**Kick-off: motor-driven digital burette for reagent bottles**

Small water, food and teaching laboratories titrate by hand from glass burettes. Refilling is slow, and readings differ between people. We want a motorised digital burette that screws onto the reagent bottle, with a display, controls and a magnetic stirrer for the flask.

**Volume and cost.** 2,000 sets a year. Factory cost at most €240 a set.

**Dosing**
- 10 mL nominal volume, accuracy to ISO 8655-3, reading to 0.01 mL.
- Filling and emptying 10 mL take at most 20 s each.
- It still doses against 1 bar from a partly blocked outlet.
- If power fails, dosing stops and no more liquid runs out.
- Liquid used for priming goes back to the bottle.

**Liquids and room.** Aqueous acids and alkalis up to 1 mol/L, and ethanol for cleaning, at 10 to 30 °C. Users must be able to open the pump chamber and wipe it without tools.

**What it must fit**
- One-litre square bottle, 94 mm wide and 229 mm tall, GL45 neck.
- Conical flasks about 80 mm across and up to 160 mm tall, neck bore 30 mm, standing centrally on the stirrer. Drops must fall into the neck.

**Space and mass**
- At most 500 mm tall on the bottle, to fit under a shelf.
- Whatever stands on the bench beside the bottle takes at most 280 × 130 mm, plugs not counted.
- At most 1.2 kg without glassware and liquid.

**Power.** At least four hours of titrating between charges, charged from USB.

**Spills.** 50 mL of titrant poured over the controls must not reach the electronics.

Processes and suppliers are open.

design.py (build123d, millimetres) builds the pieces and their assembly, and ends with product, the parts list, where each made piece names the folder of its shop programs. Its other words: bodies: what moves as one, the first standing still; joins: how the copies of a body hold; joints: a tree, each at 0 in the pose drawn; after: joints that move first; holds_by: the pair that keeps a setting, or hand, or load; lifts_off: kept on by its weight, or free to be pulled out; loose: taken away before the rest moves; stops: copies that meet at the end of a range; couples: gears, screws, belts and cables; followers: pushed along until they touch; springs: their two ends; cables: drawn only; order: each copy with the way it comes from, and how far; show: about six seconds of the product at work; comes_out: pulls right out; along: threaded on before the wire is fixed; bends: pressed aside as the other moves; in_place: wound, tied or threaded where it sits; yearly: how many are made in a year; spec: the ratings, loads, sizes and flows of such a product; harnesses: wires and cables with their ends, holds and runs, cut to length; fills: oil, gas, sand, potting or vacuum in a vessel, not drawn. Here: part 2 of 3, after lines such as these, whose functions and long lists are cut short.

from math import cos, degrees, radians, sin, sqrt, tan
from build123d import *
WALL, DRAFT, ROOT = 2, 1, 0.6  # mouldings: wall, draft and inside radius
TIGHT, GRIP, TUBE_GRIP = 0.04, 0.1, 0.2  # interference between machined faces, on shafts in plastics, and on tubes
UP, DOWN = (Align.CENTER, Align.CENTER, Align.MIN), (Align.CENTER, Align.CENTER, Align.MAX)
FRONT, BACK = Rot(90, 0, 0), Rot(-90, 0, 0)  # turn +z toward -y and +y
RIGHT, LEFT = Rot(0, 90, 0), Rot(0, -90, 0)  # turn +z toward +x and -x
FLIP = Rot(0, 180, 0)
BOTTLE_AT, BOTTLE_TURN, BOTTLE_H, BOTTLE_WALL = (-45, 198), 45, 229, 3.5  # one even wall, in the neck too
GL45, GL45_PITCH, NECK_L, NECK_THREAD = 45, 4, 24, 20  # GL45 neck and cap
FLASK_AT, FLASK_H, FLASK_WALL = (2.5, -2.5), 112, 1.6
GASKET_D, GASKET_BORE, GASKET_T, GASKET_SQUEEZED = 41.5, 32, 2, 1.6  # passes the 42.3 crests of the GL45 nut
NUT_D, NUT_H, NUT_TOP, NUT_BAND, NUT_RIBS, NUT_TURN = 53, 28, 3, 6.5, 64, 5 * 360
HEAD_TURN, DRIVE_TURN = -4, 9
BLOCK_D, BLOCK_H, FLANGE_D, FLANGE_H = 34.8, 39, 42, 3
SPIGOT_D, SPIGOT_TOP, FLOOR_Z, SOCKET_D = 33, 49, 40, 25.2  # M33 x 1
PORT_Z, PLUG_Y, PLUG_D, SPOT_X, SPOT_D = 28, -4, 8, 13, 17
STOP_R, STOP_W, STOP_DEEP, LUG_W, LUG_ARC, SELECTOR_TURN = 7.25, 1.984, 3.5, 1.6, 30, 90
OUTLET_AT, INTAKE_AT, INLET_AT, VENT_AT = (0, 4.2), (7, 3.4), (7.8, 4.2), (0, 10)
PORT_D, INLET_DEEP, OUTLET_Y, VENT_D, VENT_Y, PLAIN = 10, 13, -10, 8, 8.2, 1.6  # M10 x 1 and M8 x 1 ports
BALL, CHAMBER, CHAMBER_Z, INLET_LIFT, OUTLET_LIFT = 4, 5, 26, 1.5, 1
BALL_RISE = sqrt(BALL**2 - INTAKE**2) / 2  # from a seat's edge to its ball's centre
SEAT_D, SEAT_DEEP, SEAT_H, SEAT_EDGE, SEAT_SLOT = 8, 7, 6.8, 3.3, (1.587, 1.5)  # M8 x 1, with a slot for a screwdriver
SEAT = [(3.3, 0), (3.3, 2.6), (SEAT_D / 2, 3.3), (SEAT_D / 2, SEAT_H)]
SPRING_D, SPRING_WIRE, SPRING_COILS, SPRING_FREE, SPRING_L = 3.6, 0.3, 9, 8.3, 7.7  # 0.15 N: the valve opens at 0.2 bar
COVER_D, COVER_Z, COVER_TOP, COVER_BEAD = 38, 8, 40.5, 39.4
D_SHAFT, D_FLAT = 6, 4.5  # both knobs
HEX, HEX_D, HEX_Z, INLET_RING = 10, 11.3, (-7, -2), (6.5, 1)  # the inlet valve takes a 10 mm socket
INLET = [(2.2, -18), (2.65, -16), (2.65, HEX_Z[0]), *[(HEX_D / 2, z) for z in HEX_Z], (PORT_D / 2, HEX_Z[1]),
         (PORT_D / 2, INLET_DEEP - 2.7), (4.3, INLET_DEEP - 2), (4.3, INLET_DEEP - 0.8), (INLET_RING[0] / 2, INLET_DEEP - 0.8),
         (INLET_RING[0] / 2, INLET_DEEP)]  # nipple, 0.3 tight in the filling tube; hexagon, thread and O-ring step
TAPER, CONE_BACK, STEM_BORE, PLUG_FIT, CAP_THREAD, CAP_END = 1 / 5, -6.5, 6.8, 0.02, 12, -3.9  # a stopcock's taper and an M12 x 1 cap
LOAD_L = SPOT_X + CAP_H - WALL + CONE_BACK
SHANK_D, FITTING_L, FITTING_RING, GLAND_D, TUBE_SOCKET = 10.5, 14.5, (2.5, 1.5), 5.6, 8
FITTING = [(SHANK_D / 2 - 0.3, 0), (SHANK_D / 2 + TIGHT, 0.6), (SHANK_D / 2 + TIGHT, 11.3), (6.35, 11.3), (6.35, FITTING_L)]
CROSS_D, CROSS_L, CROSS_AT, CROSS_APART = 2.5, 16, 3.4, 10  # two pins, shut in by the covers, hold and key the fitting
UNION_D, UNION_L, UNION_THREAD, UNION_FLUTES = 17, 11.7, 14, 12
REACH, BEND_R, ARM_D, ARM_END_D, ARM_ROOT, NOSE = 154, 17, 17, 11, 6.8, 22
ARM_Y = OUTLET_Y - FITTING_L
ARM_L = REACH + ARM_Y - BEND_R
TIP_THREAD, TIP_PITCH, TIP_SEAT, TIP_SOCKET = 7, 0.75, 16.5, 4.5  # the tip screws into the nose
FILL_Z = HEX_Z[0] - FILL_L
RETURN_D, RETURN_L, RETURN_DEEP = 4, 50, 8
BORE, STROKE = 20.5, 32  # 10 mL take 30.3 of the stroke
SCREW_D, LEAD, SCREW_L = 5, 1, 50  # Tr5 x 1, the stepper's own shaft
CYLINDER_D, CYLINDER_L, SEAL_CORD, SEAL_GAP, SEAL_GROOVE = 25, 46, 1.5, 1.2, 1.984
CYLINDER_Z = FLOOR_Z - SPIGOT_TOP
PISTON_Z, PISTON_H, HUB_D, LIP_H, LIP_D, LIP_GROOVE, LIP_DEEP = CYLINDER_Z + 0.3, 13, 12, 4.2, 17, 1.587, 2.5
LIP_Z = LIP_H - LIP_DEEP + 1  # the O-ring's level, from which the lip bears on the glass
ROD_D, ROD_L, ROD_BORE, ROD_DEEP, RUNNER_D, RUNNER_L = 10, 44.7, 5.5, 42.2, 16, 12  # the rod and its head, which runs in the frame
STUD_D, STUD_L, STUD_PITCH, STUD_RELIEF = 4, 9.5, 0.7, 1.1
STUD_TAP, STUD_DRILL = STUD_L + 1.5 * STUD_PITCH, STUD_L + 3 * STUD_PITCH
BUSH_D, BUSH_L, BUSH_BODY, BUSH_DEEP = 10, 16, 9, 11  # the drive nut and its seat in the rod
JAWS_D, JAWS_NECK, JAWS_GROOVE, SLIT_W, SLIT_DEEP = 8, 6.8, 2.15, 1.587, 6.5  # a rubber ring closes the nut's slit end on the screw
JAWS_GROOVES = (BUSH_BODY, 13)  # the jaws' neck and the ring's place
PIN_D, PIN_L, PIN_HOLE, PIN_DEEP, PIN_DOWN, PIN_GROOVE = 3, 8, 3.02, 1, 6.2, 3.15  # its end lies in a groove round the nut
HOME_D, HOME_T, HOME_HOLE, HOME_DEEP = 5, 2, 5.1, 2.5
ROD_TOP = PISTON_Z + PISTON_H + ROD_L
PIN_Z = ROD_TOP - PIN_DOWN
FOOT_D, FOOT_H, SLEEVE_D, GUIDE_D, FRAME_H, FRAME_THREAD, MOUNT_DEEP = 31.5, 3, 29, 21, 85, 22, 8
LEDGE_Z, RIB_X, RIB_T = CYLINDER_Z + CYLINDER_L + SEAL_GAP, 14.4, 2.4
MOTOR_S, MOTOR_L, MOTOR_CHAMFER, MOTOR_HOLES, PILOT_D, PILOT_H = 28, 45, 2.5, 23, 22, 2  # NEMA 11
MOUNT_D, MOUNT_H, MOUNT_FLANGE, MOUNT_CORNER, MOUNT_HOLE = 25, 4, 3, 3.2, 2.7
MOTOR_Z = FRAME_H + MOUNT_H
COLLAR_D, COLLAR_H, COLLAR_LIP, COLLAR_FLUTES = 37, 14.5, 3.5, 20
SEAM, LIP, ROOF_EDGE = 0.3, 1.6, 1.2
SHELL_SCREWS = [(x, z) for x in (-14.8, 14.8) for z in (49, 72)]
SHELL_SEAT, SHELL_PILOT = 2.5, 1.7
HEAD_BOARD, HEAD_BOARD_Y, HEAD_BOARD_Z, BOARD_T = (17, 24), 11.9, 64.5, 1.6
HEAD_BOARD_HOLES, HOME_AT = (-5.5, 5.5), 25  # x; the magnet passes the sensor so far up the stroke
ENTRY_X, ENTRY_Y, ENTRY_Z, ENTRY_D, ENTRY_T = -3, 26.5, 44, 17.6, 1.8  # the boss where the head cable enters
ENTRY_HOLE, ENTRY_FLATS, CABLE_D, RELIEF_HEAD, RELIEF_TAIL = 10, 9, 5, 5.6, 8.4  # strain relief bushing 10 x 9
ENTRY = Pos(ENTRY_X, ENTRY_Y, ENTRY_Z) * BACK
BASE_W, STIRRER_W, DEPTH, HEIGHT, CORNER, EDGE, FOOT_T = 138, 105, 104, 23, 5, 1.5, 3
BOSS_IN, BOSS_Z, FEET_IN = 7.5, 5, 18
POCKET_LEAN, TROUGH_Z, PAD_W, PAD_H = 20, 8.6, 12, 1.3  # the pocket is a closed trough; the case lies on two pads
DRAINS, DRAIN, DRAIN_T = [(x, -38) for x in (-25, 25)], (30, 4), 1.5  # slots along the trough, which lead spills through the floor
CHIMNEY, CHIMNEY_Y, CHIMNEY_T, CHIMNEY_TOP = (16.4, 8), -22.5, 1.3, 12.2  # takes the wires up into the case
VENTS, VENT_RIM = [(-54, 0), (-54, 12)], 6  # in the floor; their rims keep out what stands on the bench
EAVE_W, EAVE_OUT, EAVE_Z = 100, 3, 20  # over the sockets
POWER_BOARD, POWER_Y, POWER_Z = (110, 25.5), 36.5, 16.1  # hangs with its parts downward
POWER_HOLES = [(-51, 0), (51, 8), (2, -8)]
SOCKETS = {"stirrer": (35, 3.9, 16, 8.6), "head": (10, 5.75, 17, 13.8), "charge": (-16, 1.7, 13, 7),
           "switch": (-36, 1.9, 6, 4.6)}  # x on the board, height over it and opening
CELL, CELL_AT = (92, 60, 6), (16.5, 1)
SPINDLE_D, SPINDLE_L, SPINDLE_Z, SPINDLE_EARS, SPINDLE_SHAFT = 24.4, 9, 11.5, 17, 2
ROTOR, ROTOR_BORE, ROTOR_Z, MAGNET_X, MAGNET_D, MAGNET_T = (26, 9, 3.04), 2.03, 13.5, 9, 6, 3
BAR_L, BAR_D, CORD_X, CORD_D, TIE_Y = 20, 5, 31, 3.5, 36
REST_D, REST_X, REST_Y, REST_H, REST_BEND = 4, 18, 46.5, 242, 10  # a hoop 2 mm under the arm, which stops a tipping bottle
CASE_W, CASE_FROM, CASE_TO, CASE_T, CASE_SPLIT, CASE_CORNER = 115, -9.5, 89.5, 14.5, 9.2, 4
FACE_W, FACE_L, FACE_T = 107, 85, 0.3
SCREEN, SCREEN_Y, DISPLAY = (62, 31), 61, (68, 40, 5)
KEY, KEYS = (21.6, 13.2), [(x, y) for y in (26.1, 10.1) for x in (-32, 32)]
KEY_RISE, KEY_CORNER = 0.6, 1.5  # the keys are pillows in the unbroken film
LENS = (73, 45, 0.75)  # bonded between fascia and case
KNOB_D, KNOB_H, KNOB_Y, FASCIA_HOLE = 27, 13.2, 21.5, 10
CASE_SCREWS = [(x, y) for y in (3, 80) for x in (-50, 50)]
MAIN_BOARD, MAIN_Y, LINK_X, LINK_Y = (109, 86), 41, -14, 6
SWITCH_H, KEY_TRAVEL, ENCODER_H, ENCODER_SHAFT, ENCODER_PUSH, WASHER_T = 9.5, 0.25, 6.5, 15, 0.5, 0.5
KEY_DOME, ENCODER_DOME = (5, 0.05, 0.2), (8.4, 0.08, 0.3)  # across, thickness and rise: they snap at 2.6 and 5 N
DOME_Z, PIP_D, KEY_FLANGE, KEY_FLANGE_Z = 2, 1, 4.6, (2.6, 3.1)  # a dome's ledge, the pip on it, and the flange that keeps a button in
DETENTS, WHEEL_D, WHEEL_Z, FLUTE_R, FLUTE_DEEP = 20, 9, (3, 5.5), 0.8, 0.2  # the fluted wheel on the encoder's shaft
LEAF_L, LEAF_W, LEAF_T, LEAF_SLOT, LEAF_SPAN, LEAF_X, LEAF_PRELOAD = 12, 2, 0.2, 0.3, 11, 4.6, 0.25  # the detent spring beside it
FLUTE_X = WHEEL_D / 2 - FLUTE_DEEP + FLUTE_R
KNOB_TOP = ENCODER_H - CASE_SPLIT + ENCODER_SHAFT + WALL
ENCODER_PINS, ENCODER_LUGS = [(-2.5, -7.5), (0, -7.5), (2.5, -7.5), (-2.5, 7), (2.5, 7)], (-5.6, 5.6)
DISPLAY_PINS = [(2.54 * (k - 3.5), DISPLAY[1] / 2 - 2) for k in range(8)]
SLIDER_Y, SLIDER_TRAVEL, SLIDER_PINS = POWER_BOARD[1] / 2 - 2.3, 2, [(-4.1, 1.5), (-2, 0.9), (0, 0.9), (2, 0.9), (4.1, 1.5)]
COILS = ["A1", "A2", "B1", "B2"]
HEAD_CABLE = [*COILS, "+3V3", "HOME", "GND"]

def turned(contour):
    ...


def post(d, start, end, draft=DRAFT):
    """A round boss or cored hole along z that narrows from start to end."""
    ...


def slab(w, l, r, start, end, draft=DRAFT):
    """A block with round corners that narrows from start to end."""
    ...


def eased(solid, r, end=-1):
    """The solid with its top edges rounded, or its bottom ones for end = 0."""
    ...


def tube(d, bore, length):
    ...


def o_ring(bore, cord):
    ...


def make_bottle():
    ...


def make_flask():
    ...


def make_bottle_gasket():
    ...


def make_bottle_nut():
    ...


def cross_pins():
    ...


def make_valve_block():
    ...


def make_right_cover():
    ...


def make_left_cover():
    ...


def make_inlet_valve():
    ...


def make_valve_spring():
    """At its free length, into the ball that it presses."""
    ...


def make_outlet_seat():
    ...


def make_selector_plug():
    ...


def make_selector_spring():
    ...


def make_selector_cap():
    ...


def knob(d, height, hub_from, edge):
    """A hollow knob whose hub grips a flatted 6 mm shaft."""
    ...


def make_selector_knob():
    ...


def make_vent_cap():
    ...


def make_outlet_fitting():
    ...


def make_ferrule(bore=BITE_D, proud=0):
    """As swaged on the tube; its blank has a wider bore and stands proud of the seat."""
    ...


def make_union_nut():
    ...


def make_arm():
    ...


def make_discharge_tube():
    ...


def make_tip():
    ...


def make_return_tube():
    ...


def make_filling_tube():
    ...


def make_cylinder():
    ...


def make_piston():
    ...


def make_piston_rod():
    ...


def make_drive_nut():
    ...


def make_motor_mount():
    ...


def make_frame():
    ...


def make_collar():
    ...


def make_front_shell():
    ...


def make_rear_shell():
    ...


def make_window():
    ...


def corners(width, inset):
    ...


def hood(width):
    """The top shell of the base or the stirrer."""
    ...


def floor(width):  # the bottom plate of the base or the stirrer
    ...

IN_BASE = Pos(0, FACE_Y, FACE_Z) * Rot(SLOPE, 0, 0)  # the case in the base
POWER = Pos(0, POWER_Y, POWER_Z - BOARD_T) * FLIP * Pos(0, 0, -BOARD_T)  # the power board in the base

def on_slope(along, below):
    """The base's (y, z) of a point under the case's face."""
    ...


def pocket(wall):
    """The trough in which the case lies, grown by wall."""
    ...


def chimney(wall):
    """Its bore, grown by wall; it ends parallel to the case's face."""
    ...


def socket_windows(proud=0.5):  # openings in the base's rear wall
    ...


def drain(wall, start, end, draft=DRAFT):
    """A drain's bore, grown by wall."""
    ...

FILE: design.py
def make_base_top():
    with BuildPart() as shell:
        add(hood(BASE_W))
        add(pocket(WALL))
        with BuildPart(mode=Mode.SUBTRACT):
            add(pocket(0))
            add(chimney(CHIMNEY_T), mode=Mode.SUBTRACT)
            with BuildPart(mode=Mode.SUBTRACT):  # the pads
                with Locations(*[IN_BASE * Pos(x, along, -CASE_T) for x, along in CASE_SCREWS[:2]]):
                    Box(PAD_W, DEPTH, WALL, align=DOWN)
                split(bisect_by=Plane.XY.offset(HEIGHT), keep=Keep.BOTTOM)
        add(chimney(0), mode=Mode.SUBTRACT)
        with Locations(*DRAINS):
            add(drain(DRAIN_T, TROUGH_Z - WALL, -1))
            add(drain(0, -1, TROUGH_Z), mode=Mode.SUBTRACT)
        for x, along in CASE_SCREWS[:2]:
            y, z = on_slope(along, CASE_T + (PAD_H + WALL) / 2)
            with Locations((x, y)):
                add(slab(3.4, 4.8, 1.2, z + 4, z - 4, 0.5), mode=Mode.SUBTRACT)
        with Locations(*[(-x, POWER_Y + y) for x, y in POWER_HOLES]):
            add(post(4.8, HEIGHT - WALL, POWER_Z))
            add(post(1.8, POWER_Z, POWER_Z + 5.5, 0), mode=Mode.SUBTRACT)
        add(Pos(0, 0, EAVE_Z) * BACK * slab(EAVE_W, WALL, 0.5, DEPTH / 2 - 1, DEPTH / 2 + EAVE_OUT))
        add(socket_windows(), mode=Mode.SUBTRACT)
    return shell.part


def make_base_floor():
    with BuildPart() as plate:
        add(floor(BASE_W))
        with Locations(*DRAINS):
            add(drain(DRAIN_T + 0.2, -1, WALL + 1, 0), mode=Mode.SUBTRACT)
        with Locations(*VENTS):
            add(post(6, WALL, WALL + VENT_RIM))
            Hole(1.5)
    return plate.part


def cord_notch():  # the stirrer cable's way out
    return Pos(CORD_X, DEPTH / 2) * slab(CORD_D + 1, 8, 1, -1, 9.5)


def make_stirrer_top():
    with BuildPart() as shell:
        add(hood(STIRRER_W))
        with Locations((-REST_X, REST_Y), (REST_X, REST_Y)):  # closed sockets for the arm's rest; they stand on the floor
            add(post(REST_D + 2 * WALL, HEIGHT - WALL, WALL, 0.5))
            add(post(REST_D + GRIP, HEIGHT, 2 * WALL, 0.3), mode=Mode.SUBTRACT)
        add(cord_notch(), mode=Mode.SUBTRACT)
    return shell.part


def make_stirrer_floor():
    with BuildPart() as plate:
        add(floor(STIRRER_W))
        with Locations((0, -SPINDLE_EARS), (0, SPINDLE_EARS)):
            add(post(5, WALL, SPINDLE_Z - 0.8))
            add(post(1.8, SPINDLE_Z, SPINDLE_Z - 7.5, 0), mode=Mode.SUBTRACT)
    return plate.part


def make_arm_rest():
    with BuildPart() as hoop:  # z from the ends of its legs
        with BuildLine(Plane.XZ) as path:
            FilletPolyline((-REST_X, 0), (-REST_X, REST_H), (REST_X, REST_H), (REST_X, 0), radius=REST_BEND)
        with BuildSketch():
            with Locations((-REST_X, 0)):
                Circle(REST_D / 2)
        sweep(path=path.line)
    return hoop.part


def make_rotor():
    with BuildPart() as bridge:
        with BuildSketch():
            SlotOverall(*ROTOR[:2])
        extrude(amount=ROTOR[2])
        Hole(ROTOR_BORE / 2)
    return bridge.part


def case_block(inset, start, end):
    return Pos(0, (CASE_FROM + CASE_TO) / 2) * slab(CASE_W - 2 * inset, CASE_TO - CASE_FROM - 2 * inset, CASE_CORNER - inset, start, end)


def make_case_front():
    inner = -FACE_T - WALL
    with BuildPart() as shell:
        add(case_block(0, -CASE_SPLIT, 0))
        fillet(shell.edges().group_by(Axis.Z)[-1], EDGE)
        add(eased(case_block(WALL, -CASE_SPLIT, inner), ROOT), mode=Mode.SUBTRACT)
        with Locations((0, FACE_L / 2)):
            add(slab(FACE_W + 0.4, FACE_L + 0.4, 1.7, 0, -FACE_T), mode=Mode.SUBTRACT)
        with Locations((0, SCREEN_Y)):
            add(slab(DISPLAY[0] + 0.6, DISPLAY[1] + 0.6, 0.5, inner, 0, 0), mode=Mode.SUBTRACT)
            add(slab(LENS[0] + 0.5, LENS[1] + 0.5, 1, 0, -FACE_T - LENS[2]), mode=Mode.SUBTRACT)
        with Locations(*KEYS):
            Hole(2.2)
        with Locations((0, KNOB_Y)):
            add(post(FASCIA_HOLE - 0.4, -FACE_T, 3))  # a dam under the knob
            Hole(3.7)
        with Locations(*CASE_SCREWS):
            add(post(6.2, inner, -CASE_SPLIT))
            add(post(2.4, -CASE_SPLIT, -1.7, 0.5), mode=Mode.SUBTRACT)
    return shell.part


def make_case_back():
    inner, board = 1.8 - CASE_T, -CASE_SPLIT - BOARD_T
    with BuildPart() as shell:
        add(case_block(0, -CASE_SPLIT, -CASE_T))
        fillet(shell.edges().group_by(Axis.Z)[0], EDGE)
        add(eased(case_block(WALL, -CASE_SPLIT, inner), ROOT, 0), mode=Mode.SUBTRACT)
        with Locations(*[(x, KNOB_Y - 3) for x in (KEYS[0][0], -12, 12, KEYS[1][0])]):  # they carry the board under keys and knob
            add(post(2.4, inner, board))
        with Locations(*CASE_SCREWS[:2]):
            add(post(6.2, inner, board))
        with Locations(*CASE_SCREWS[2:]):
            add(post(8.6, inner, board))
            add(post(6, -CASE_T, board - 1.5), mode=Mode.SUBTRACT)
        with Locations(*CASE_SCREWS):
            Hole(1.6)
        with Locations((LINK_X, LINK_Y + 0.6)):  # for the base's chimney
            add(slab(CHIMNEY[0] + 2 * CHIMNEY_T + 0.6, 15.4, 1, inner, -CASE_T), mode=Mode.SUBTRACT)
    return shell.part


def pillows(z):
    pillow = slab(*[size + 2 * KEY_RISE for size in KEY], KEY_CORNER + KEY_RISE, z, z + KEY_RISE, 45)
    return [Pos(at) * pillow for at in KEYS]


def make_fascia():
    with BuildPart() as film:
        with BuildSketch():
            with Locations((0, FACE_L / 2)):
                RectangleRounded(FACE_W, FACE_L, 1.5)
            with Locations((0, SCREEN_Y)):
                RectangleRounded(*SCREEN, 1, mode=Mode.SUBTRACT)
            with Locations((0, KNOB_Y)):
                Circle(FASCIA_HOLE / 2, mode=Mode.SUBTRACT)
        extrude(amount=FACE_T)
        add(pillows(FACE_T))
        add(pillows(0), mode=Mode.SUBTRACT)
    return film.part


def make_lens():
    return slab(*LENS[:2], 1, 0, LENS[2], 0)


def make_knob():
    return knob(KNOB_D, KNOB_H, KNOB_H - WALL - 6.5, 2)


def board(size, holes, d, leads=(), lugs=()):
    with BuildPart() as pcb:
        with BuildSketch():
            RectangleRounded(*size, 1)
            with Locations(*holes):
                Circle(d / 2, mode=Mode.SUBTRACT)
            for x, y, lead in leads:
                with Locations((x, y)):
                    Circle(lead / 2, mode=Mode.SUBTRACT)
            for lug in lugs:
                with Locations(lug):
                    SlotOverall(2.8, 1.5, rotation=90, mode=Mode.SUBTRACT)
        extrude(amount=BOARD_T)
    return pcb.part


def make_head_board():
    return board(HEAD_BOARD, [(x, 0) for x in HEAD_BOARD_HOLES], 2.4)


def make_power_board():
    pegs = [(SOCKETS["head"][0] + x, 6.35, 3.25) for x in (-5.715, 5.715)]  # RJ45 jack
    return board(POWER_BOARD, POWER_HOLES, 2.4, pegs + [(SOCKETS["switch"][0] + x, SLIDER_Y, d) for x, d in SLIDER_PINS])


def make_main_board():
    leads = [(x, y + KNOB_Y - MAIN_Y, 1) for x, y in ENCODER_PINS] + [(x, y + SCREEN_Y - MAIN_Y, 1) for x, y in DISPLAY_PINS]
    return board(MAIN_BOARD, [(x, y - MAIN_Y) for x, y in CASE_SCREWS], 3.2, leads, [(x, KNOB_Y - MAIN_Y) for x in ENCODER_LUGS])


# Bought parts


def make_screw(d, length):
    """A pan-head tapping screw."""
    with BuildPart() as screw:
        add(turned([(0.1 * d, -length), (d / 2, 0.8 * d - length), (d / 2, 0), (0.95 * d, 0), (0.95 * d, 0.48 * d), (0.63 * d, 0.83 * d)]))
        with Locations((0, 0, 0.83 * d)):
            for turn in (0, 90):
                Box(d, 0.2 * d, 0.9 * d, rotation=(0, 0, turn), mode=Mode.SUBTRACT)
    return screw.part


def socket_screw(contour, key, deep):
    with BuildPart() as screw:
        add(turned(contour))
        with BuildSketch(Plane.XY.offset(contour[-1][1])):
            RegularPolygon(key / 2, 6, major_radius=False)
        extrude(amount=-deep, mode=Mode.SUBTRACT)
    return screw.part


def dowel(d, length):
    return turned([(0.4 * d, 0), (d / 2, 0.1 * d), (d / 2, length - 0.1 * d), (0.4 * d, length)])


def make_cable_bush():
    with BuildPart() as bush:  # z from under its head; the barb snaps behind the wall
        add(turned([(ENTRY_HOLE / 2 - 0.9, -RELIEF_TAIL), (ENTRY_HOLE / 2 + 0.5, -2.1), (ENTRY_HOLE / 2 - 0.1, -2.1), (ENTRY_HOLE / 2 - 0.1, 0)]))
        Box(ENTRY_D, ENTRY_FLATS - 0.2, 2 * RELIEF_TAIL, mode=Mode.INTERSECT)
        with BuildSketch():
            Circle(6.5)
            Rectangle(ENTRY_D, ENTRY_FLATS + 2.4, mode=Mode.INTERSECT)
        extrude(amount=RELIEF_HEAD)
        fillet(bush.edges().group_by(Axis.Z)[-1], 0.8)
        Hole(CABLE_D / 2)  # without the ridges that grip the cable
        Box(ENTRY_D, 0.3, RELIEF_TAIL, align=DOWN, mode=Mode.SUBTRACT)  # its halves are hinged at one side of the head
        Box(ENTRY_D, 0.3, RELIEF_HEAD, align=(Align.MAX, Align.CENTER, Align.MIN), mode=Mode.SUBTRACT)
    return bush.part


def make_stepper():
    with BuildPart() as motor:
        with BuildSketch() as outline:
            Rectangle(MOTOR_S, MOTOR_S)
            chamfer(outline.vertices(), MOTOR_CHAMFER)
        extrude(amount=-MOTOR_L)
        Cylinder(PILOT_D / 2, PILOT_H, align=UP)
        Cylinder(SCREW_D / 2 + 0.05, 12, mode=Mode.SUBTRACT)
        with GridLocations(MOTOR_HOLES, MOTOR_HOLES, 2, 2):
            Hole(1.25, 2.5)
    return motor.part


def make_spindle_motor():
    with BuildPart() as motor:
        Cylinder(SPINDLE_D / 2, SPINDLE_L, align=DOWN)
        with BuildSketch():
            SlotCenterToCenter(2 * SPINDLE_EARS, 7, rotation=90)
        extrude(amount=-0.8)
        Cylinder(3, 1.2, align=UP)
        Cylinder(SPINDLE_SHAFT / 2 + 0.03, 8, mode=Mode.SUBTRACT)
        with Locations((0, -SPINDLE_EARS), (0, SPINDLE_EARS)):
            Hole(1.2)
    return motor.part


def make_display():
    with BuildPart() as module:  # stands on z = 0, its glass under the lens
        top = CASE_SPLIT - FACE_T - LENS[2] - 0.3
        add(slab(*DISPLAY[:2], 0.3, top - DISPLAY[2], top, 0))
        with GridLocations(DISPLAY[0] - 4, DISPLAY[1] - 4, 2, 2):
            Cylinder(1.5, top - 1, align=UP)
        with Locations(*DISPLAY_PINS):
            add(post(0.9, -2.5, top - 1, 0))
    return module.part


def make_dome(d, thickness, rise):
    with BuildPart() as dome:  # its rim stands on z = 0
        with BuildSketch(Plane.XZ):
            with BuildLine():
                under, over = [TangentArc((0, rise + z), (d / 2, z), tangent=(1, 0)) for z in (0, thickness)]
                for end in (0, 1):
                    Line(under @ end, over @ end)
            make_face()
        revolve(axis=Axis.Z)
    return dome.part


def dome_well(dome, travel, top):
    """A dome's room: a ledge for its rim, and the floor on which its crown makes contact."""
    d, _, rise = dome
    return turned([(d / 2 - 0.2, DOME_Z + rise - travel), (d / 2 - 0.2, DOME_Z), (d / 2 + 0.05, DOME_Z), (d / 2 + 0.05, top)])


def plunger(dome, d, low, high):
    """The outline of a pip on a dome's crown, and of the flange over it."""
    _, thickness, rise = dome
    return [(PIP_D / 2, DOME_Z + rise + thickness), (PIP_D / 2, low), (d / 2, low), (d / 2, high)]


def make_encoder():
    with BuildPart() as body:  # stands on z = 0
        Box(12, 13.2, ENCODER_H, align=UP)
        Cylinder(3.5, ENCODER_H + 5, align=UP)
        with Locations(*[(x, y, -0.5) for x, y in ENCODER_PINS], *[(x, 0, -0.5) for x in ENCODER_LUGS]):
            Box(0.8, 0.4, 4)
        with Locations(*[(x, y * 0.93, 1.3) for x, y in ENCODER_PINS]):
            Box(0.8, 1.4, 0.4)
        with Locations((0, 0, ENCODER_H - 3)):
            Cylinder(2.55, 9, align=UP, mode=Mode.SUBTRACT)
        add(dome_well(ENCODER_DOME, ENCODER_PUSH, WHEEL_Z[0]), mode=Mode.SUBTRACT)
        add(slab(LEAF_SPAN, LEAF_SPAN, 0.3, WHEEL_Z[0] - ENCODER_PUSH - 0.1, WHEEL_Z[1], 0), mode=Mode.SUBTRACT)
        with Locations((LEAF_X + LEAF_T - LEAF_SLOT / 2, 0, WHEEL_Z[0])):  # slots in which the detent spring's ends rock
            Box(LEAF_SLOT, LEAF_L + 0.1, LEAF_W + 0.1, align=UP, mode=Mode.SUBTRACT)
    return body.part


def make_encoder_shaft():
    shoulder, top = ENCODER_H + 5 + ENCODER_PUSH, ENCODER_H + ENCODER_SHAFT
    with BuildPart() as shaft:  # z from the encoder's underside
        add(turned([*plunger(ENCODER_DOME, WHEEL_D, *WHEEL_Z), (2.5, WHEEL_Z[1]), (2.5, shoulder), (D_SHAFT / 2, shoulder), (D_SHAFT / 2, top)]))
        with Locations((0, D_FLAT, top)):
            Box(D_SHAFT, D_SHAFT, 7, align=DOWN, mode=Mode.SUBTRACT)
        with PolarLocations(FLUTE_X, DETENTS):
            Cylinder(FLUTE_R, ENCODER_H, align=UP, mode=Mode.SUBTRACT)
    return shaft.part


def make_detent_spring():
    """Straight as it is when free, with its nose into the flute that it presses."""
    with BuildPart() as leaf:
        with BuildSketch():
            for inset, mode in ((0, Mode.ADD), (LEAF_T, Mode.SUBTRACT)):
                with Locations((LEAF_X + inset, 0)):
                    Rectangle(2 * FLUTE_R, LEAF_L, align=(Align.MIN, Align.CENTER), mode=mode)
                with Locations((FLUTE_X - LEAF_PRELOAD, 0)):
                    Circle(FLUTE_R - inset, mode=mode)
        extrude(amount=LEAF_W)
    return leaf.part


def make_key_switch():
    with BuildPart() as body:
        Box(6, 6, 3.5, align=UP)
        with GridLocations(0, 4.5, 1, 2):
            Box(9, 0.7, 0.3, align=UP)
        with Locations((0, 0, DOME_Z)):
            Cylinder(1.8, 2, align=UP, mode=Mode.SUBTRACT)
        add(dome_well(KEY_DOME, KEY_TRAVEL, KEY_FLANGE_Z[1]), mode=Mode.SUBTRACT)
    return body.part


def make_key_switch_button():
    return turned([*plunger(KEY_DOME, KEY_FLANGE, *KEY_FLANGE_Z), (1.75, KEY_FLANGE_Z[1]), (1.75, SWITCH_H)])


def make_power_switch():
    with BuildPart() as body:  # its lever points to +y
        Box(8.6, 4.4, 4.4, align=UP)
        with Locations((0, 2.2, 2.2)):
            Box(2 + SLIDER_TRAVEL, 2, 1.7, mode=Mode.SUBTRACT)
        with Locations(*[(x, 0) for x, _ in SLIDER_PINS]):
            Box(0.4, 0.6, 2.6, align=DOWN)
    return body.part


def make_tie_mount():
    with BuildPart() as mount:
        add(slab(12.5, 12.5, 1, 0, 1, 0))
        Box(3, 9, 3.5, align=UP)
        with Locations((0, 0, 1)):
            Box(3, 4, 1.4, align=UP, mode=Mode.SUBTRACT)
    return mount.part


def make_stir_bar():
    with BuildPart() as bar:
        Cylinder(BAR_D / 2, BAR_L, rotation=(0, 90, 0))
        fillet(bar.edges().filter_by(GeomType.CIRCLE), BAR_D / 2 - 0.3)
    return bar.part


# Where the groups stand
HEAD = Pos(*BOTTLE_AT, BOTTLE_H + GASKET_SQUEEZED) * Rot(0, 0, HEAD_TURN)
DRIVE = HEAD * Pos(0, 0, SPIGOT_TOP) * Rot(0, 0, DRIVE_TURN)
SELECTOR = HEAD * Pos(0, PLUG_Y, PORT_Z) * RIGHT * Rot(0, 0, 90)
OUTLET = HEAD * Pos(0, OUTLET_Y, PORT_Z) * FRONT
ARM = HEAD * Pos(0, ARM_Y, PORT_Z)
TIP = ARM * Pos(0, -ARM_L - BEND_R, -TIP_SEAT)
INLET_BALL = HEAD * Pos(*INLET_AT, INLET_DEEP - INLET_LIFT - BALL / 2)
OUTLET_BALL = HEAD * Pos(*OUTLET_AT, FLOOR_Z - SEAT_DEEP + SEAT_EDGE - BALL_RISE)
MOTOR = DRIVE * Pos(0, 0, MOTOR_Z) * FLIP
BASE = Pos(BASE_W / 2, DEPTH / 2, FOOT_T)
CASE = BASE * IN_BASE
SLIDER = BASE * POWER * Pos(SOCKETS["switch"][0], SLIDER_Y, BOARD_T)
STIRRER = Pos(-STIRRER_W / 2 - SEAM, DEPTH / 2, FOOT_T)

if __name__ == "__main__":
    ball, seal, ferrule, key_switch = Sphere(BALL / 2), o_ring(CYLINDER_D - 2 * SEAL_CORD, SEAL_CORD), make_ferrule(), make_key_switch()
    button, key_dome = make_key_switch_button(), make_dome(*KEY_DOME)
    magnet, foot = post(MAGNET_D, 0, MAGNET_T, 0), turned([(4.2, -FOOT_T), (5, 0)])
    board_screw, shell_screw, case_screw, long_screw = make_screw(2.2, 6.5), make_screw(2.2, 13), make_screw(2.9, 9.5), make_screw(2.9, 16)
    motor_screw = socket_screw([(1.25, -5), (1.25, 0), (2.25, 0), (2.25, 2.5)], 2, 1.3)
    cross_pin, washer = dowel(CROSS_D, CROSS_L), tube(7, 3.2, WASHER_T)
    under_ramp = [CASE * Pos(*at, -CASE_T - PAD_H - WALL) * FLIP for at in CASE_SCREWS[:2]]
    assembly = Compound(children=[
        Pos(BOTTLE_AT) * Rot(0, 0, BOTTLE_TURN) * make_bottle(),  # Bottle-1
        HEAD * Pos(0, 0, -GASKET_T) * make_bottle_gasket(),  # Bottle gasket-1
        HEAD * Pos(0, 0, FLANGE_H) * make_bottle_nut(),  # Bottle nut-1
        HEAD * make_valve_block(),  # Valve block-1
        HEAD * make_right_cover(),  # Right cover-1
        HEAD * make_left_cover(),  # Left cover-1
        HEAD * Pos(INLET_AT) * make_inlet_valve(),  # Inlet valve-1
        HEAD * Pos(*INLET_AT, (INLET[-2][1] + INLET_DEEP) / 2) * o_ring(*INLET_RING),  # Inlet seal-1
        *[place * ball for place in (INLET_BALL, OUTLET_BALL)],  # Valve ball
        HEAD * Pos(*OUTLET_AT, CHAMBER_Z) * make_valve_spring(),  # Valve spring-1
        HEAD * Pos(*OUTLET_AT, FLOOR_Z - SEAT_DEEP) * make_outlet_seat(),  # Outlet seat-1
        SELECTOR * make_selector_plug(),  # Selector plug-1
        SELECTOR * Pos(0, 0, CONE_BACK - LOAD_L) * make_selector_spring(),  # Selector spring-1
        SELECTOR * Pos(0, 0, -SPOT_X) * FLIP * make_selector_cap(),  # Selector cap-1
        SELECTOR * Pos(0, 0, SPOT_X + 0.3) * make_selector_knob(),  # Selector knob-1
        HEAD * Pos(0, COVER_D / 2, PORT_Z) * BACK * make_vent_cap(),  # Vent cap-1
        OUTLET * make_outlet_fitting(),  # Outlet fitting-1
        OUTLET * Pos(0, 0, SEAL_GAP / 2) * o_ring(*FITTING_RING),  # Outlet seal-1
        *[HEAD * place * Pos(0, 0, -CROSS_L / 2) * cross_pin for place in cross_pins()],  # Cross pin
        OUTLET * Pos(0, 0, FITTING[-2][1]) * make_union_nut(),  # Union nut-1
        *[place * ferrule for place in (OUTLET * Pos(0, 0, FITTING_L), TIP)],  # Ferrule
        ARM * make_arm(),  # Arm-1
        ARM * make_discharge_tube(),  # Discharge tube-1
        TIP * make_tip(),  # Tip-1
        HEAD * Pos(*INLET_AT, FILL_Z) * make_filling_tube(),  # Filling tube-1
        HEAD * Pos(0, PLUG_Y, RETURN_DEEP - RETURN_L) * make_return_tube(),  # Return tube-1
        DRIVE * Pos(0, 0, CYLINDER_Z) * make_cylinder(),  # Cylinder-1
        *[DRIVE * Pos(0, 0, z - SEAL_GAP / 2) * seal for z in (CYLINDER_Z, LEDGE_Z)],  # Cylinder seal
        DRIVE * Pos(0, 0, PISTON_Z) * make_piston(),  # Piston-1
        DRIVE * Pos(0, 0, PISTON_Z + LIP_Z) * o_ring(LIP_D - 2, 2),  # Lip ring-1
        DRIVE * Pos(0, 0, PISTON_Z + PISTON_H) * make_piston_rod(),  # Piston rod-1
        DRIVE * Pos(0, 0, ROD_TOP - BUSH_DEEP) * make_drive_nut(),  # Drive nut-1
        DRIVE * Pos(0, 0, ROD_TOP - BUSH_DEEP + JAWS_GROOVES[1] + JAWS_GROOVE / 2) * o_ring(6, 2),  # Nut ring-1
        DRIVE * Pos(0, PIN_DEEP - BUSH_D / 2, PIN_Z) * FRONT * dowel(PIN_D, PIN_L),  # Guide pin-1
        DRIVE * Pos(0, RUNNER_D / 2 - HOME_DEEP, PIN_Z) * BACK * post(HOME_D, 0, HOME_T, 0),  # Home magnet-1
        DRIVE * Pos(0, 0, FRAME_H) * make_motor_mount(),  # Motor mount-1
        MOTOR * make_stepper(),  # Stepper-1
        MOTOR * turned([(SCREW_D / 2, -5.8), (SCREW_D / 2, SCREW_L - 0.6), (SCREW_D / 2 - 0.6, SCREW_L)]),  # Lead screw-1
        *[MOTOR * place * Pos(0, 0, MOUNT_FLANGE) * motor_screw for place in GridLocations(MOTOR_HOLES, MOTOR_HOLES, 2, 2)],  # Motor screw
        DRIVE * make_frame(),  # Frame-1
        DRIVE * Pos(0, 0, FOOT_H) * make_collar(),  # Collar-1
        DRIVE * Pos(0, HEAD_BOARD_Y, HEAD_BOARD_Z) * BACK * make_head_board(),  # Head board-1
        *[DRIVE * Pos(x, HEAD_BOARD_Y + BOARD_T, HEAD_BOARD_Z) * BACK * board_screw for x in HEAD_BOARD_HOLES],  # Board screw
        DRIVE * make_front_shell(),  # Front shell-1
        DRIVE * make_rear_shell(),  # Rear shell-1
        DRIVE * ENTRY * make_cable_bush(),  # Cable bush-1
        DRIVE * make_window(),  # Window-1
        *[DRIVE * Pos(x, RIB_T / 2 + SHELL_SEAT, z) * BACK * shell_screw for x, z in SHELL_SCREWS],  # Shell screw
        BASE * make_base_top(),  # Base top-1
        BASE * make_base_floor(),  # Base floor-1
        BASE * POWER * make_power_board(),  # Power board-1
        *[BASE * POWER * Pos(x, y, BOARD_T) * board_screw for x, y in POWER_HOLES],  # Board screw
        SLIDER * make_power_switch(),  # Power switch-1
        SLIDER * Pos(SLIDER_TRAVEL / 2, 4.7, 2.2) * Box(2, 7, 1.5),  # Power switch lever-1
        BASE * Pos(*CELL_AT, WALL) * slab(*CELL[:2], 1.5, 0, CELL[2], 0),  # Cell-1
        CASE * make_case_front(),  # Case front-1
        CASE * make_case_back(),  # Case back-1
        CASE * Pos(0, 0, -FACE_T) * make_fascia(),  # Fascia-1
        CASE * Pos(0, MAIN_Y, -CASE_SPLIT - BOARD_T) * make_main_board(),  # Main board-1
        CASE * Pos(0, SCREEN_Y, -CASE_SPLIT) * make_display(),  # Display-1
        CASE * Pos(0, SCREEN_Y, -FACE_T - LENS[2]) * make_lens(),  # Lens-1
        *[CASE * Pos(*at, -CASE_SPLIT) * key_switch for at in KEYS],  # Key switch
        *[CASE * Pos(*at, -CASE_SPLIT) * button for at in KEYS],  # Key switch button
        *[CASE * Pos(*at, DOME_Z - CASE_SPLIT) * key_dome for at in KEYS],  # Key dome
        CASE * Pos(0, KNOB_Y, -CASE_SPLIT) * make_encoder(),  # Encoder-1

        CASE * Pos(0, KNOB_Y, -CASE_SPLIT) * make_encoder_shaft(),  # Encoder shaft-1
        CASE * Pos(0, KNOB_Y, DOME_Z - CASE_SPLIT) * make_dome(*ENCODER_DOME),  # Encoder dome-1
        CASE * Pos(0, KNOB_Y, WHEEL_Z[0] - CASE_SPLIT) * make_detent_spring(),  # Detent spring-1
        CASE * Pos(0, KNOB_Y, KNOB_TOP - KNOB_H) * make_knob(),  # Knob-1
        *[place * washer for place in under_ramp],  # Washer
        *[place * Pos(0, 0, WASHER_T) * long_screw for place in under_ramp],  # Long screw
        *[CASE * Pos(*at, -CASE_SPLIT - BOARD_T - 1.5) * FLIP * case_screw for at in CASE_SCREWS[2:]],  # Case screw
        *[BASE * Pos(*at, BOSS_Z - WALL) * FLIP * case_screw for at in corners(BASE_W, BOSS_IN)],  # Case screw
        *[BASE * Pos(at) * foot for at in corners(BASE_W, FEET_IN)],  # Foot
        STIRRER * make_stirrer_top(),  # Stirrer top-1
        STIRRER * Pos(0, REST_Y, 2 * WALL) * make_arm_rest(),  # Arm rest-1
        STIRRER * make_stirrer_floor(),  # Stirrer floor-1
        STIRRER * Pos(0, 0, SPINDLE_Z) * make_spindle_motor(),  # Stirrer motor-1
        STIRRER * post(SPINDLE_SHAFT, SPINDLE_Z - 3.8, ROTOR_Z + ROTOR[2], 0),  # Stirrer motor shaft-1
        *[STIRRER * Pos(0, y, SPINDLE_Z) * board_screw for y in (-SPINDLE_EARS, SPINDLE_EARS)],  # Board screw
        STIRRER * Pos(0, 0, ROTOR_Z) * make_rotor(),  # Rotor-1
        *[STIRRER * Pos(x, 0, ROTOR_Z + ROTOR[2]) * magnet for x in (-MAGNET_X, MAGNET_X)],  # Rotor magnet
        STIRRER * Pos(CORD_X, TIE_Y, WALL) * make_tie_mount(),  # Tie mount-1
        *[STIRRER * Pos(*at, BOSS_Z - WALL) * FLIP * case_screw for at in corners(STIRRER_W, BOSS_IN)],  # Case screw
        *[STIRRER * Pos(at) * foot for at in [*corners(STIRRER_W, FEET_IN), (-REST_X, REST_Y - 2), (REST_X, REST_Y - 2)]],  # Foot
        STIRRER * Pos(*FLASK_AT, HEIGHT) * make_flask(),  # Flask-1
        STIRRER * Pos(0, 0, HEIGHT + FLASK_WALL + BAR_D / 2) * make_stir_bar(),  # Stir bar-1
    ])


def at(place, x=0, y=0, z=0):
    return [round(v, 3) for v in (place * Pos(x, y, z)).position]


def way(place, x=0, y=0, z=0):
    return [round(v, 5) for v in (place * Pos(x, y, z)).position - place.position]


def copies(name, first, last):
    return [f"{name}-{k}" for k in range(first, last + 1)]


def thread(male, d, pitch, start, end):
    return {"male": male, "d": d, "pitch": pitch, "from": list(start), "to": list(end)}


def made(name, material, finish, **words):
    return {name: {"folder": name.lower().replace(" ", "_"), "material": material, "finish": finish, **words}}


def put(names, direction=None, travel=40):
    step = {"put": [names] if isinstance(names, str) else names}
    return step | {"from": direction, "travel": travel} if direction else step


def along_z(male, d, pitch, start, end):
    return thread(male, d, pitch, (0, 0, start), (0, 0, end))


THREADS = {
    "Bottle": [along_z(True, GL45, GL45_PITCH, BOTTLE_H - 1, BOTTLE_H - NECK_THREAD)],
    "Bottle nut": [along_z(False, GL45, GL45_PITCH, NUT_TOP - NUT_H + 1, 0)],
    "Valve block": [along_z(True, SPIGOT_D, 1, SPIGOT_TOP, BLOCK_H + 2),
                    thread(False, PORT_D, 1, (*INLET_AT, 0), (*INLET_AT, INLET_DEEP - PLAIN)),
                    thread(False, SEAT_D, 1, (*OUTLET_AT, FLOOR_Z), (*OUTLET_AT, FLOOR_Z - SEAT_DEEP + PLAIN)),
                    thread(False, CAP_THREAD, 1, (-SPOT_X, PLUG_Y, PORT_Z), (CONE_BACK - PLAIN, PLUG_Y, PORT_Z)),
                    thread(False, VENT_D, 1, (0, BLOCK_D / 2, PORT_Z), (0, VENT_Y + PLAIN, PORT_Z))],
    "Inlet valve": [along_z(True, PORT_D, 1, INLET[-4][1], 0)],
    "Outlet seat": [along_z(True, SEAT_D, 1, SEAT[1][1], SEAT_H)],
    "Selector cap": [along_z(True, CAP_THREAD, 1, CAP_END, 0)],
    "Vent cap": [along_z(True, VENT_D, 1, -7, 0)],
    "Union nut": [along_z(False, UNION_THREAD, 1, UNION_L - WALL, 2)],
    "Arm": [thread(True, UNION_THREAD, 1, (0, 0, 0), (0, -ARM_ROOT, 0)),
            thread(False, TIP_THREAD, TIP_PITCH, (0, -ARM_L - BEND_R, -NOSE), (0, -ARM_L - BEND_R, -TIP_SEAT))],
    "Tip": [along_z(True, TIP_THREAD, TIP_PITCH, 0, TIP_SEAT - NOSE)],
    "Piston": [along_z(False, STUD_D, STUD_PITCH, PISTON_H, PISTON_H - STUD_TAP)],
    "Piston rod": [along_z(True, STUD_D, STUD_PITCH, -STUD_L, -STUD_RELIEF)],
    "Drive nut": [along_z(False, SCREW_D, LEAD, 0, BUSH_L)],
    "Lead screw": [along_z(True, SCREW_D, LEAD, SCREW_L, PILOT_H)],
    "Motor mount": [along_z(False, FRAME_THREAD, 1, -MOUNT_DEEP, -PLAIN)],
    "Frame": [along_z(True, FRAME_THREAD, 1, FRAME_H, FRAME_H - MOUNT_DEEP)],
    "Collar": [along_z(False, SPIGOT_D, 1, COLLAR_LIP - COLLAR_H, -2)],
}
STEPPER = "stepper motor NEMA 11 x 45, 1.8 deg, 0.67 A, 6.8 ohm, 0.095 N m, with lead screw Tr5 x 1 x 50, preloaded bearings and leads"
SPINDLE = "flat DC spindle motor 3.7 V 0.3 W, 2000 rpm"
ENCODER = "rotary encoder EC11, 20 detents, 10 N mm, with push switch, 0.5 mm, 5 N"
TACT = "tact switch 6 x 6 x 9.5 SMD, 0.25 mm, 2.6 N"
SLIDE = "slide switch SPDT right angle, 2 mm, 2 N"
WHITE, BLACK, NATURAL = "white plastic", "black plastic", "#f4f4f0 plastic"
PIECES = {
    **made("Bottle", "amber glass", "#301404 gloss"), **made("Flask", "borosilicate glass 3.3", "clear"),
    **made("Cylinder", "borosilicate glass 3.3", "clear"), **made("Bottle gasket", "rubber FKM", "black rubber"),
    **made("Bottle nut", "PP", "#e6e3e0 plastic"), **made("Valve block", "PTFE", NATURAL),
    **made("Right cover", "PP", WHITE), **made("Left cover", "PP", WHITE),
    **made("Inlet valve", "PTFE", NATURAL), **made("Outlet seat", "PTFE", NATURAL),
    **made("Valve spring", "nickel alloy C-22", "stainless steel", flexible=True), **made("Selector plug", "PP", NATURAL),
    **made("Selector spring", "stainless steel 316", "stainless steel"), **made("Selector cap", "PP", WHITE),
    **made("Selector knob", "PP", WHITE), **made("Vent cap", "PP", WHITE),
    **made("Outlet fitting", "PP", NATURAL), **made("Union nut", "PP", WHITE),
    **made("Arm", "PP", WHITE), **made("Tip", "PP medical", WHITE),
    **made("Discharge tube", "FEP", "clear", flexible=True), **made("Filling tube", "FEP", "clear", flexible=True),
    **made("Return tube", "FEP", "clear", flexible=True), **made("Ferrule", "PTFE", NATURAL, set=True),
    **made("Piston", "PTFE", NATURAL), **made("Piston rod", "stainless steel 303", "stainless steel"),
    **made("Drive nut", "acetal (POM)", NATURAL),
    **made("Motor mount", "aluminium 6061-T6", "aluminium"), **made("Frame", "PBT-GF30", "#d8d4cc plastic"),
    **made("Collar", "ABS", "chrome"), **made("Window", "PC", "#c8a078 clear"),
    **made("Front shell", "PP", WHITE), **made("Rear shell", "PP", WHITE),
    **made("Base top", "ABS", WHITE), **made("Base floor", "ABS", WHITE),
    **made("Case front", "ABS", WHITE), **made("Case back", "ABS", WHITE),
    **made("Fascia", "PET", BLACK, flexible=True), **made("Lens", "PET", "#141a60 clear"), **made("Knob", "ABS", BLACK),
    **made("Stirrer top", "ABS", WHITE), **made("Stirrer floor", "ABS", WHITE), **made("Rotor", "mild steel S235", "zinc steel"),
    **made("Arm rest", "stainless steel 316", "stainless steel"),
    **made("Head board", "FR4", "green"), **made("Power board", "FR4", "green"), **made("Main board", "FR4", "green"),
    "Valve ball": {"bought": "borosilicate glass valve ball 4 mm", "material": "glass", "finish": "clear"},
    "Cylinder seal": {"bought": "ORING 22x1.5", "material": "rubber FFKM"},
    "Inlet seal": {"bought": "ORING 6.5x1", "material": "rubber FFKM"},
    "Outlet seal": {"bought": "ORING 2.5x1.5", "material": "rubber FFKM"},
    "Nut ring": {"bought": "ORING 6x2", "material": "rubber FKM"},
    "Lip ring": {"bought": "ORING 15x2", "material": "rubber FKM"},
    "Guide pin": {"bought": "ISO2338 3x8"},
    "Cross pin": {"bought": "ISO2338 2.5x16", "material": "stainless steel 316", "finish": "stainless steel"},
    "Home magnet": {"bought": "MAGNET 5x2"},
    "Rotor magnet": {"bought": "MAGNET 6x3"},
    "Cable bush": {"bought": "strain relief bushing, hole 10 x 9, round cord 5", "material": "PA6", "finish": WHITE, "grams": 0.95},
    "Motor screw": {"bought": "ISO4762 M2.5x5"},
    "Board screw": {"bought": "TAPPING 2.2x6.5"},
    "Shell screw": {"bought": "TAPPING 2.2x13"},
    "Case screw": {"bought": "TAPPING 2.9x9.5"},
    "Long screw": {"bought": "TAPPING 2.9x16"},
    "Washer": {"bought": "ISO7089 M3"},
    "Foot": {"bought": "FOOT 10x3"},
    "Cell": {"bought": "LiPo pouch cell 606090 3.7 V 4000 mAh with protection and thermistor", "finish": "aluminium", "grams": 82},
    "Display": {"bought": "LCD module 128 x 64, 3.3 V, 0.1 W, with backlight", "finish": "#0c1040 plastic", "grams": 18},
    "Tie mount": {"bought": "self-adhesive cable tie mount 12.5 x 12.5", "material": "PA6", "finish": WHITE},
    "Stir bar": {"bought": "magnetic stir bar 20 x 5", "material": "PTFE", "finish": WHITE, "grams": 1.3},
    "Stepper": {"bought": STEPPER, "finish": "blackened steel", "grams": 140,
                "threads": [thread(False, 2.5, 0.45, (x, y, 0), (x, y, -2.5))
                            for x in (-MOTOR_HOLES / 2, MOTOR_HOLES / 2) for y in (-MOTOR_HOLES / 2, MOTOR_HOLES / 2)]},
    "Lead screw": {"bought": STEPPER, "finish": "stainless steel"},
    "Stirrer motor": {"bought": SPINDLE, "finish": "zinc steel", "grams": 14},
    "Stirrer motor shaft": {"bought": SPINDLE, "finish": "steel"},
    "Encoder": {"bought": ENCODER, "finish": "zinc steel", "grams": 3},
    "Encoder shaft": {"bought": ENCODER, "finish": "aluminium", "grams": 1},
    "Key switch": {"bought": TACT, "finish": BLACK, "grams": 0.2},
    "Key switch button": {"bought": TACT, "finish": BLACK, "grams": 0.05},
    # Domes and detent spring come inside the switches and the encoder
    **{name: {"bought": unit, "material": "stainless spring steel 301", "finish": "stainless steel", "flexible": True}
       for name, unit in (("Key dome", TACT), ("Encoder dome", ENCODER), ("Detent spring", ENCODER))},
    "Power switch": {"bought": SLIDE, "finish": "zinc steel", "grams": 0.5},
    "Power switch lever": {"bought": SLIDE, "finish": BLACK, "grams": 0.05},
}
X, Y, Z, MX, MY, MZ = way(HEAD, x=1), way(HEAD, y=1), [0, 0, 1], way(HEAD, x=-1), way(HEAD, y=-1), [0, 0, -1]
DX, DY, MDY, OUT, IN = way(DRIVE, x=1), way(DRIVE, y=1), way(DRIVE, y=-1), way(CASE, z=1), way(CASE, z=-1)
COLOURS = ["red", "black", "green", "blue", "yellow", "white", "brown", "orange"]
HEAD_CORES = [(str(k), net, colour, 0.6 if net in COILS else 0.01) for k, (net, colour) in enumerate(zip(HEAD_CABLE, COLOURS), 1)]
TURNS = 360 * STROKE / LEAD

product = {
    "name": "Motorised bottle-top burette",
    "yearly": 2000,
    "pieces": {name: piece | ({"threads": THREADS[name]} if name in THREADS else {}) for name, piece in PIECES.items()},
    "bodies": {
        "bench": [],
        "screw": ["Lead screw-1"],
        "piston": ["Drive nut-1", "Nut ring-1", "Piston rod-1", "Piston-1", "Lip ring-1", "Guide pin-1", "Home magnet-1"],
        "selector": ["Selector plug-1", "Selector knob-1"],
        "inlet ball": ["Valve ball-1"],
        "outlet ball": ["Valve ball-2"],
        "bottle nut": ["Bottle nut-1"],
        "head": [name + "-1" for name in (
            "Valve block", "Bottle gasket", "Right cover", "Left cover", "Inlet valve", "Inlet seal", "Valve spring", "Outlet seat", "Vent cap",
            "Selector spring", "Selector cap", "Outlet fitting", "Outlet seal", "Union nut", "Arm", "Discharge tube", "Tip", "Filling tube",
            "Return tube", "Cylinder", "Motor mount", "Stepper", "Frame", "Collar", "Head board", "Front shell", "Rear shell", "Cable bush", "Window")]
        + copies("Cross pin", 1, 2) + copies("Ferrule", 1, 2) + copies("Cylinder seal", 1, 2)
        + copies("Motor screw", 1, 4) + copies("Board screw", 1, 2) + copies("Shell screw", 1, 4),
        **{f"key {k}": [f"Key switch button-{k}"] for k in range(1, 5)},  # pressed through the fascia, whose pillows dip with them
        "knob": ["Knob-1", "Encoder shaft-1"],
        "lever": ["Power switch lever-1"],
        "rotor": ["Rotor-1", "Stirrer motor shaft-1", *copies("Rotor magnet", 1, 2)],
        "flask": ["Flask-1"],
        "stir bar": ["Stir bar-1"],
    },
    "joins": [
        *[[a + "-1", b + "-1", "press"] for a, b in [
            ("Bottle gasket", "Valve block"), ("Outlet fitting", "Valve block"), ("Return tube", "Valve block"),
            ("Selector knob", "Selector plug"), ("Filling tube", "Inlet valve"), ("Drive nut", "Piston rod"), ("Nut ring", "Drive nut"),
            ("Knob", "Encoder shaft"), ("Arm rest", "Stirrer top")]],
        *[[ferrule, "Discharge tube-1", "crimp"] for ferrule in copies("Ferrule", 1, 2)],
        ["Cable bush-1", "Rear shell-1", "snap"],
        ["Right cover-1", "Left cover-1", "weld"],  # ultrasonic, round the block; drawn as welded, without the ridge that melts
        *[[part, "Piston rod-1", "glue"] for part in ("Guide pin-1", "Home magnet-1")],
        ["Rotor-1", "Stirrer motor shaft-1", "glue"],  # a slip fit with retaining compound
        # Fascia, lens, tie mount and feet are self-adhesive, and the cell lies on foam tape
        *[[a + "-1", b + "-1", "glue"] for a, b in [
            ("Lens", "Case front"), ("Fascia", "Case front"), ("Fascia", "Lens"), ("Cell", "Base floor"), ("Tie mount", "Stirrer floor")]],
        *[[f"Foot-{k}", "Base floor-1" if k < 5 else "Stirrer floor-1", "glue"] for k in range(1, 11)],
        *[[magnet, "Rotor-1", "glue"] for magnet in copies("Rotor magnet", 1, 2)],
        *[[part, "Main board-1", "solder"] for part in ("Display-1", "Encoder-1", *copies("Key switch", 1, 4))],
        ["Power switch-1", "Power board-1", "solder"],
    ],
    "joints": [
        {"name": "screw", "type": "hinge", "on": "head", "moves": "screw", "at": at(DRIVE, z=FRAME_H), "axis": MZ, "range": [0, TURNS]},
        {"name": "piston", "type": "slide", "on": "head", "moves": "piston", "at": at(DRIVE, z=PISTON_Z), "axis": Z, "range": [0, STROKE]},
        {"name": "selector", "type": "hinge", "on": "head", "moves": "selector", "at": at(SELECTOR), "axis": MX, "range": [0, SELECTOR_TURN],
         "holds_by": ["Selector plug-1", "Valve block-1"]},
        {"name": "inlet ball", "type": "slide", "on": "head", "moves": "inlet ball", "at": at(INLET_BALL), "axis": Z, "range": [0, INLET_LIFT],
         "holds_by": "load"},
        {"name": "outlet ball", "type": "slide", "on": "head", "moves": "outlet ball", "at": at(OUTLET_BALL), "axis": MZ, "range": [0, OUTLET_LIFT],
         "holds_by": "load"},
        {"name": "bottle nut", "type": "screw", "on": "bench", "moves": "bottle nut", "at": at(HEAD), "axis": Z, "pitch": GL45_PITCH, "range": [0, NUT_TURN],
         "comes_out": True},
        # The nut lifts the head, which is then drawn out with its cable unplugged; under a slack nut it also swivels
        {"name": "head", "type": "slide", "on": "bench", "moves": "head", "at": at(HEAD), "axis": Z, "range": [0, GL45_PITCH * NUT_TURN / 360], "comes_out": True},
        *[{"name": f"key {k}", "type": "slide", "on": "bench", "moves": f"key {k}", "at": at(CASE, *place), "axis": IN, "range": [0, KEY_TRAVEL],
           "holds_by": [f"Key switch button-{k}", f"Key switch-{k}"]} for k, place in enumerate(KEYS, 1)],
        {"name": "knob", "type": "turn-slide", "on": "bench", "moves": "knob", "at": at(CASE, 0, KNOB_Y), "axis": IN, "range": {"slide": [0, ENCODER_PUSH]},
         "holds_by": ["Detent spring-1", "Encoder shaft-1"]},
        {"name": "power", "type": "slide", "on": "bench", "moves": "lever", "at": at(SLIDER), "axis": way(SLIDER, x=-1), "range": [0, SLIDER_TRAVEL],
         "holds_by": ["Power switch lever-1", "Power switch-1"]},
        {"name": "rotor", "type": "hinge", "on": "bench", "moves": "rotor", "at": at(STIRRER, z=ROTOR_Z), "axis": Z},
        {"name": "flask", "type": "slide", "on": "bench", "moves": "flask", "at": at(STIRRER, z=HEIGHT), "axis": Z, "range": [0, 30], "loose": True},
        # The bar lies loose in the flask, centred and turned by the rotor's magnets; it has no pin
        {"name": "stir bar", "type": "hinge", "on": "flask", "moves": "stir bar", "at": at(STIRRER, z=HEIGHT + FLASK_WALL + BAR_D / 2), "axis": Z,
         "lifts_off": True},
    ],
    "stops": [{"joint": "piston", "at": end, "between": ["Guide pin-1", "Frame-1"]} for end in (0, STROKE)]
    + [{"joint": "selector", "at": end, "between": ["Selector knob-1", "Valve block-1"]} for end in (0, SELECTOR_TURN)],
    # The nut takes up 2 mm of play under the covers before it lifts the head
    "followers": [{"joint": "head", "between": ["Right cover-1", "Bottle nut-1"], "toward": -1}],
    "bends": [["Valve spring-1", "Valve ball-2"], ["Detent spring-1", "Encoder shaft-1"]],
    "couples": [{"follows": "piston", "drive": "screw", "ratio": LEAD / 360, "between": ["Drive nut-1", "Lead screw-1"]}],
    "springs": [{"copy": "Valve spring-1", "from": ["head", at(HEAD, *OUTLET_AT, CHAMBER_Z)],
                 "to": ["outlet ball", at(HEAD, *OUTLET_AT, CHAMBER_Z + SPRING_L)]},
                {"copy": "Selector spring-1", "from": ["head", at(SELECTOR, z=CONE_BACK - LOAD_L)], "to": ["selector", at(SELECTOR, z=CONE_BACK)]}],
    "order": [
        put("Bottle-1"),
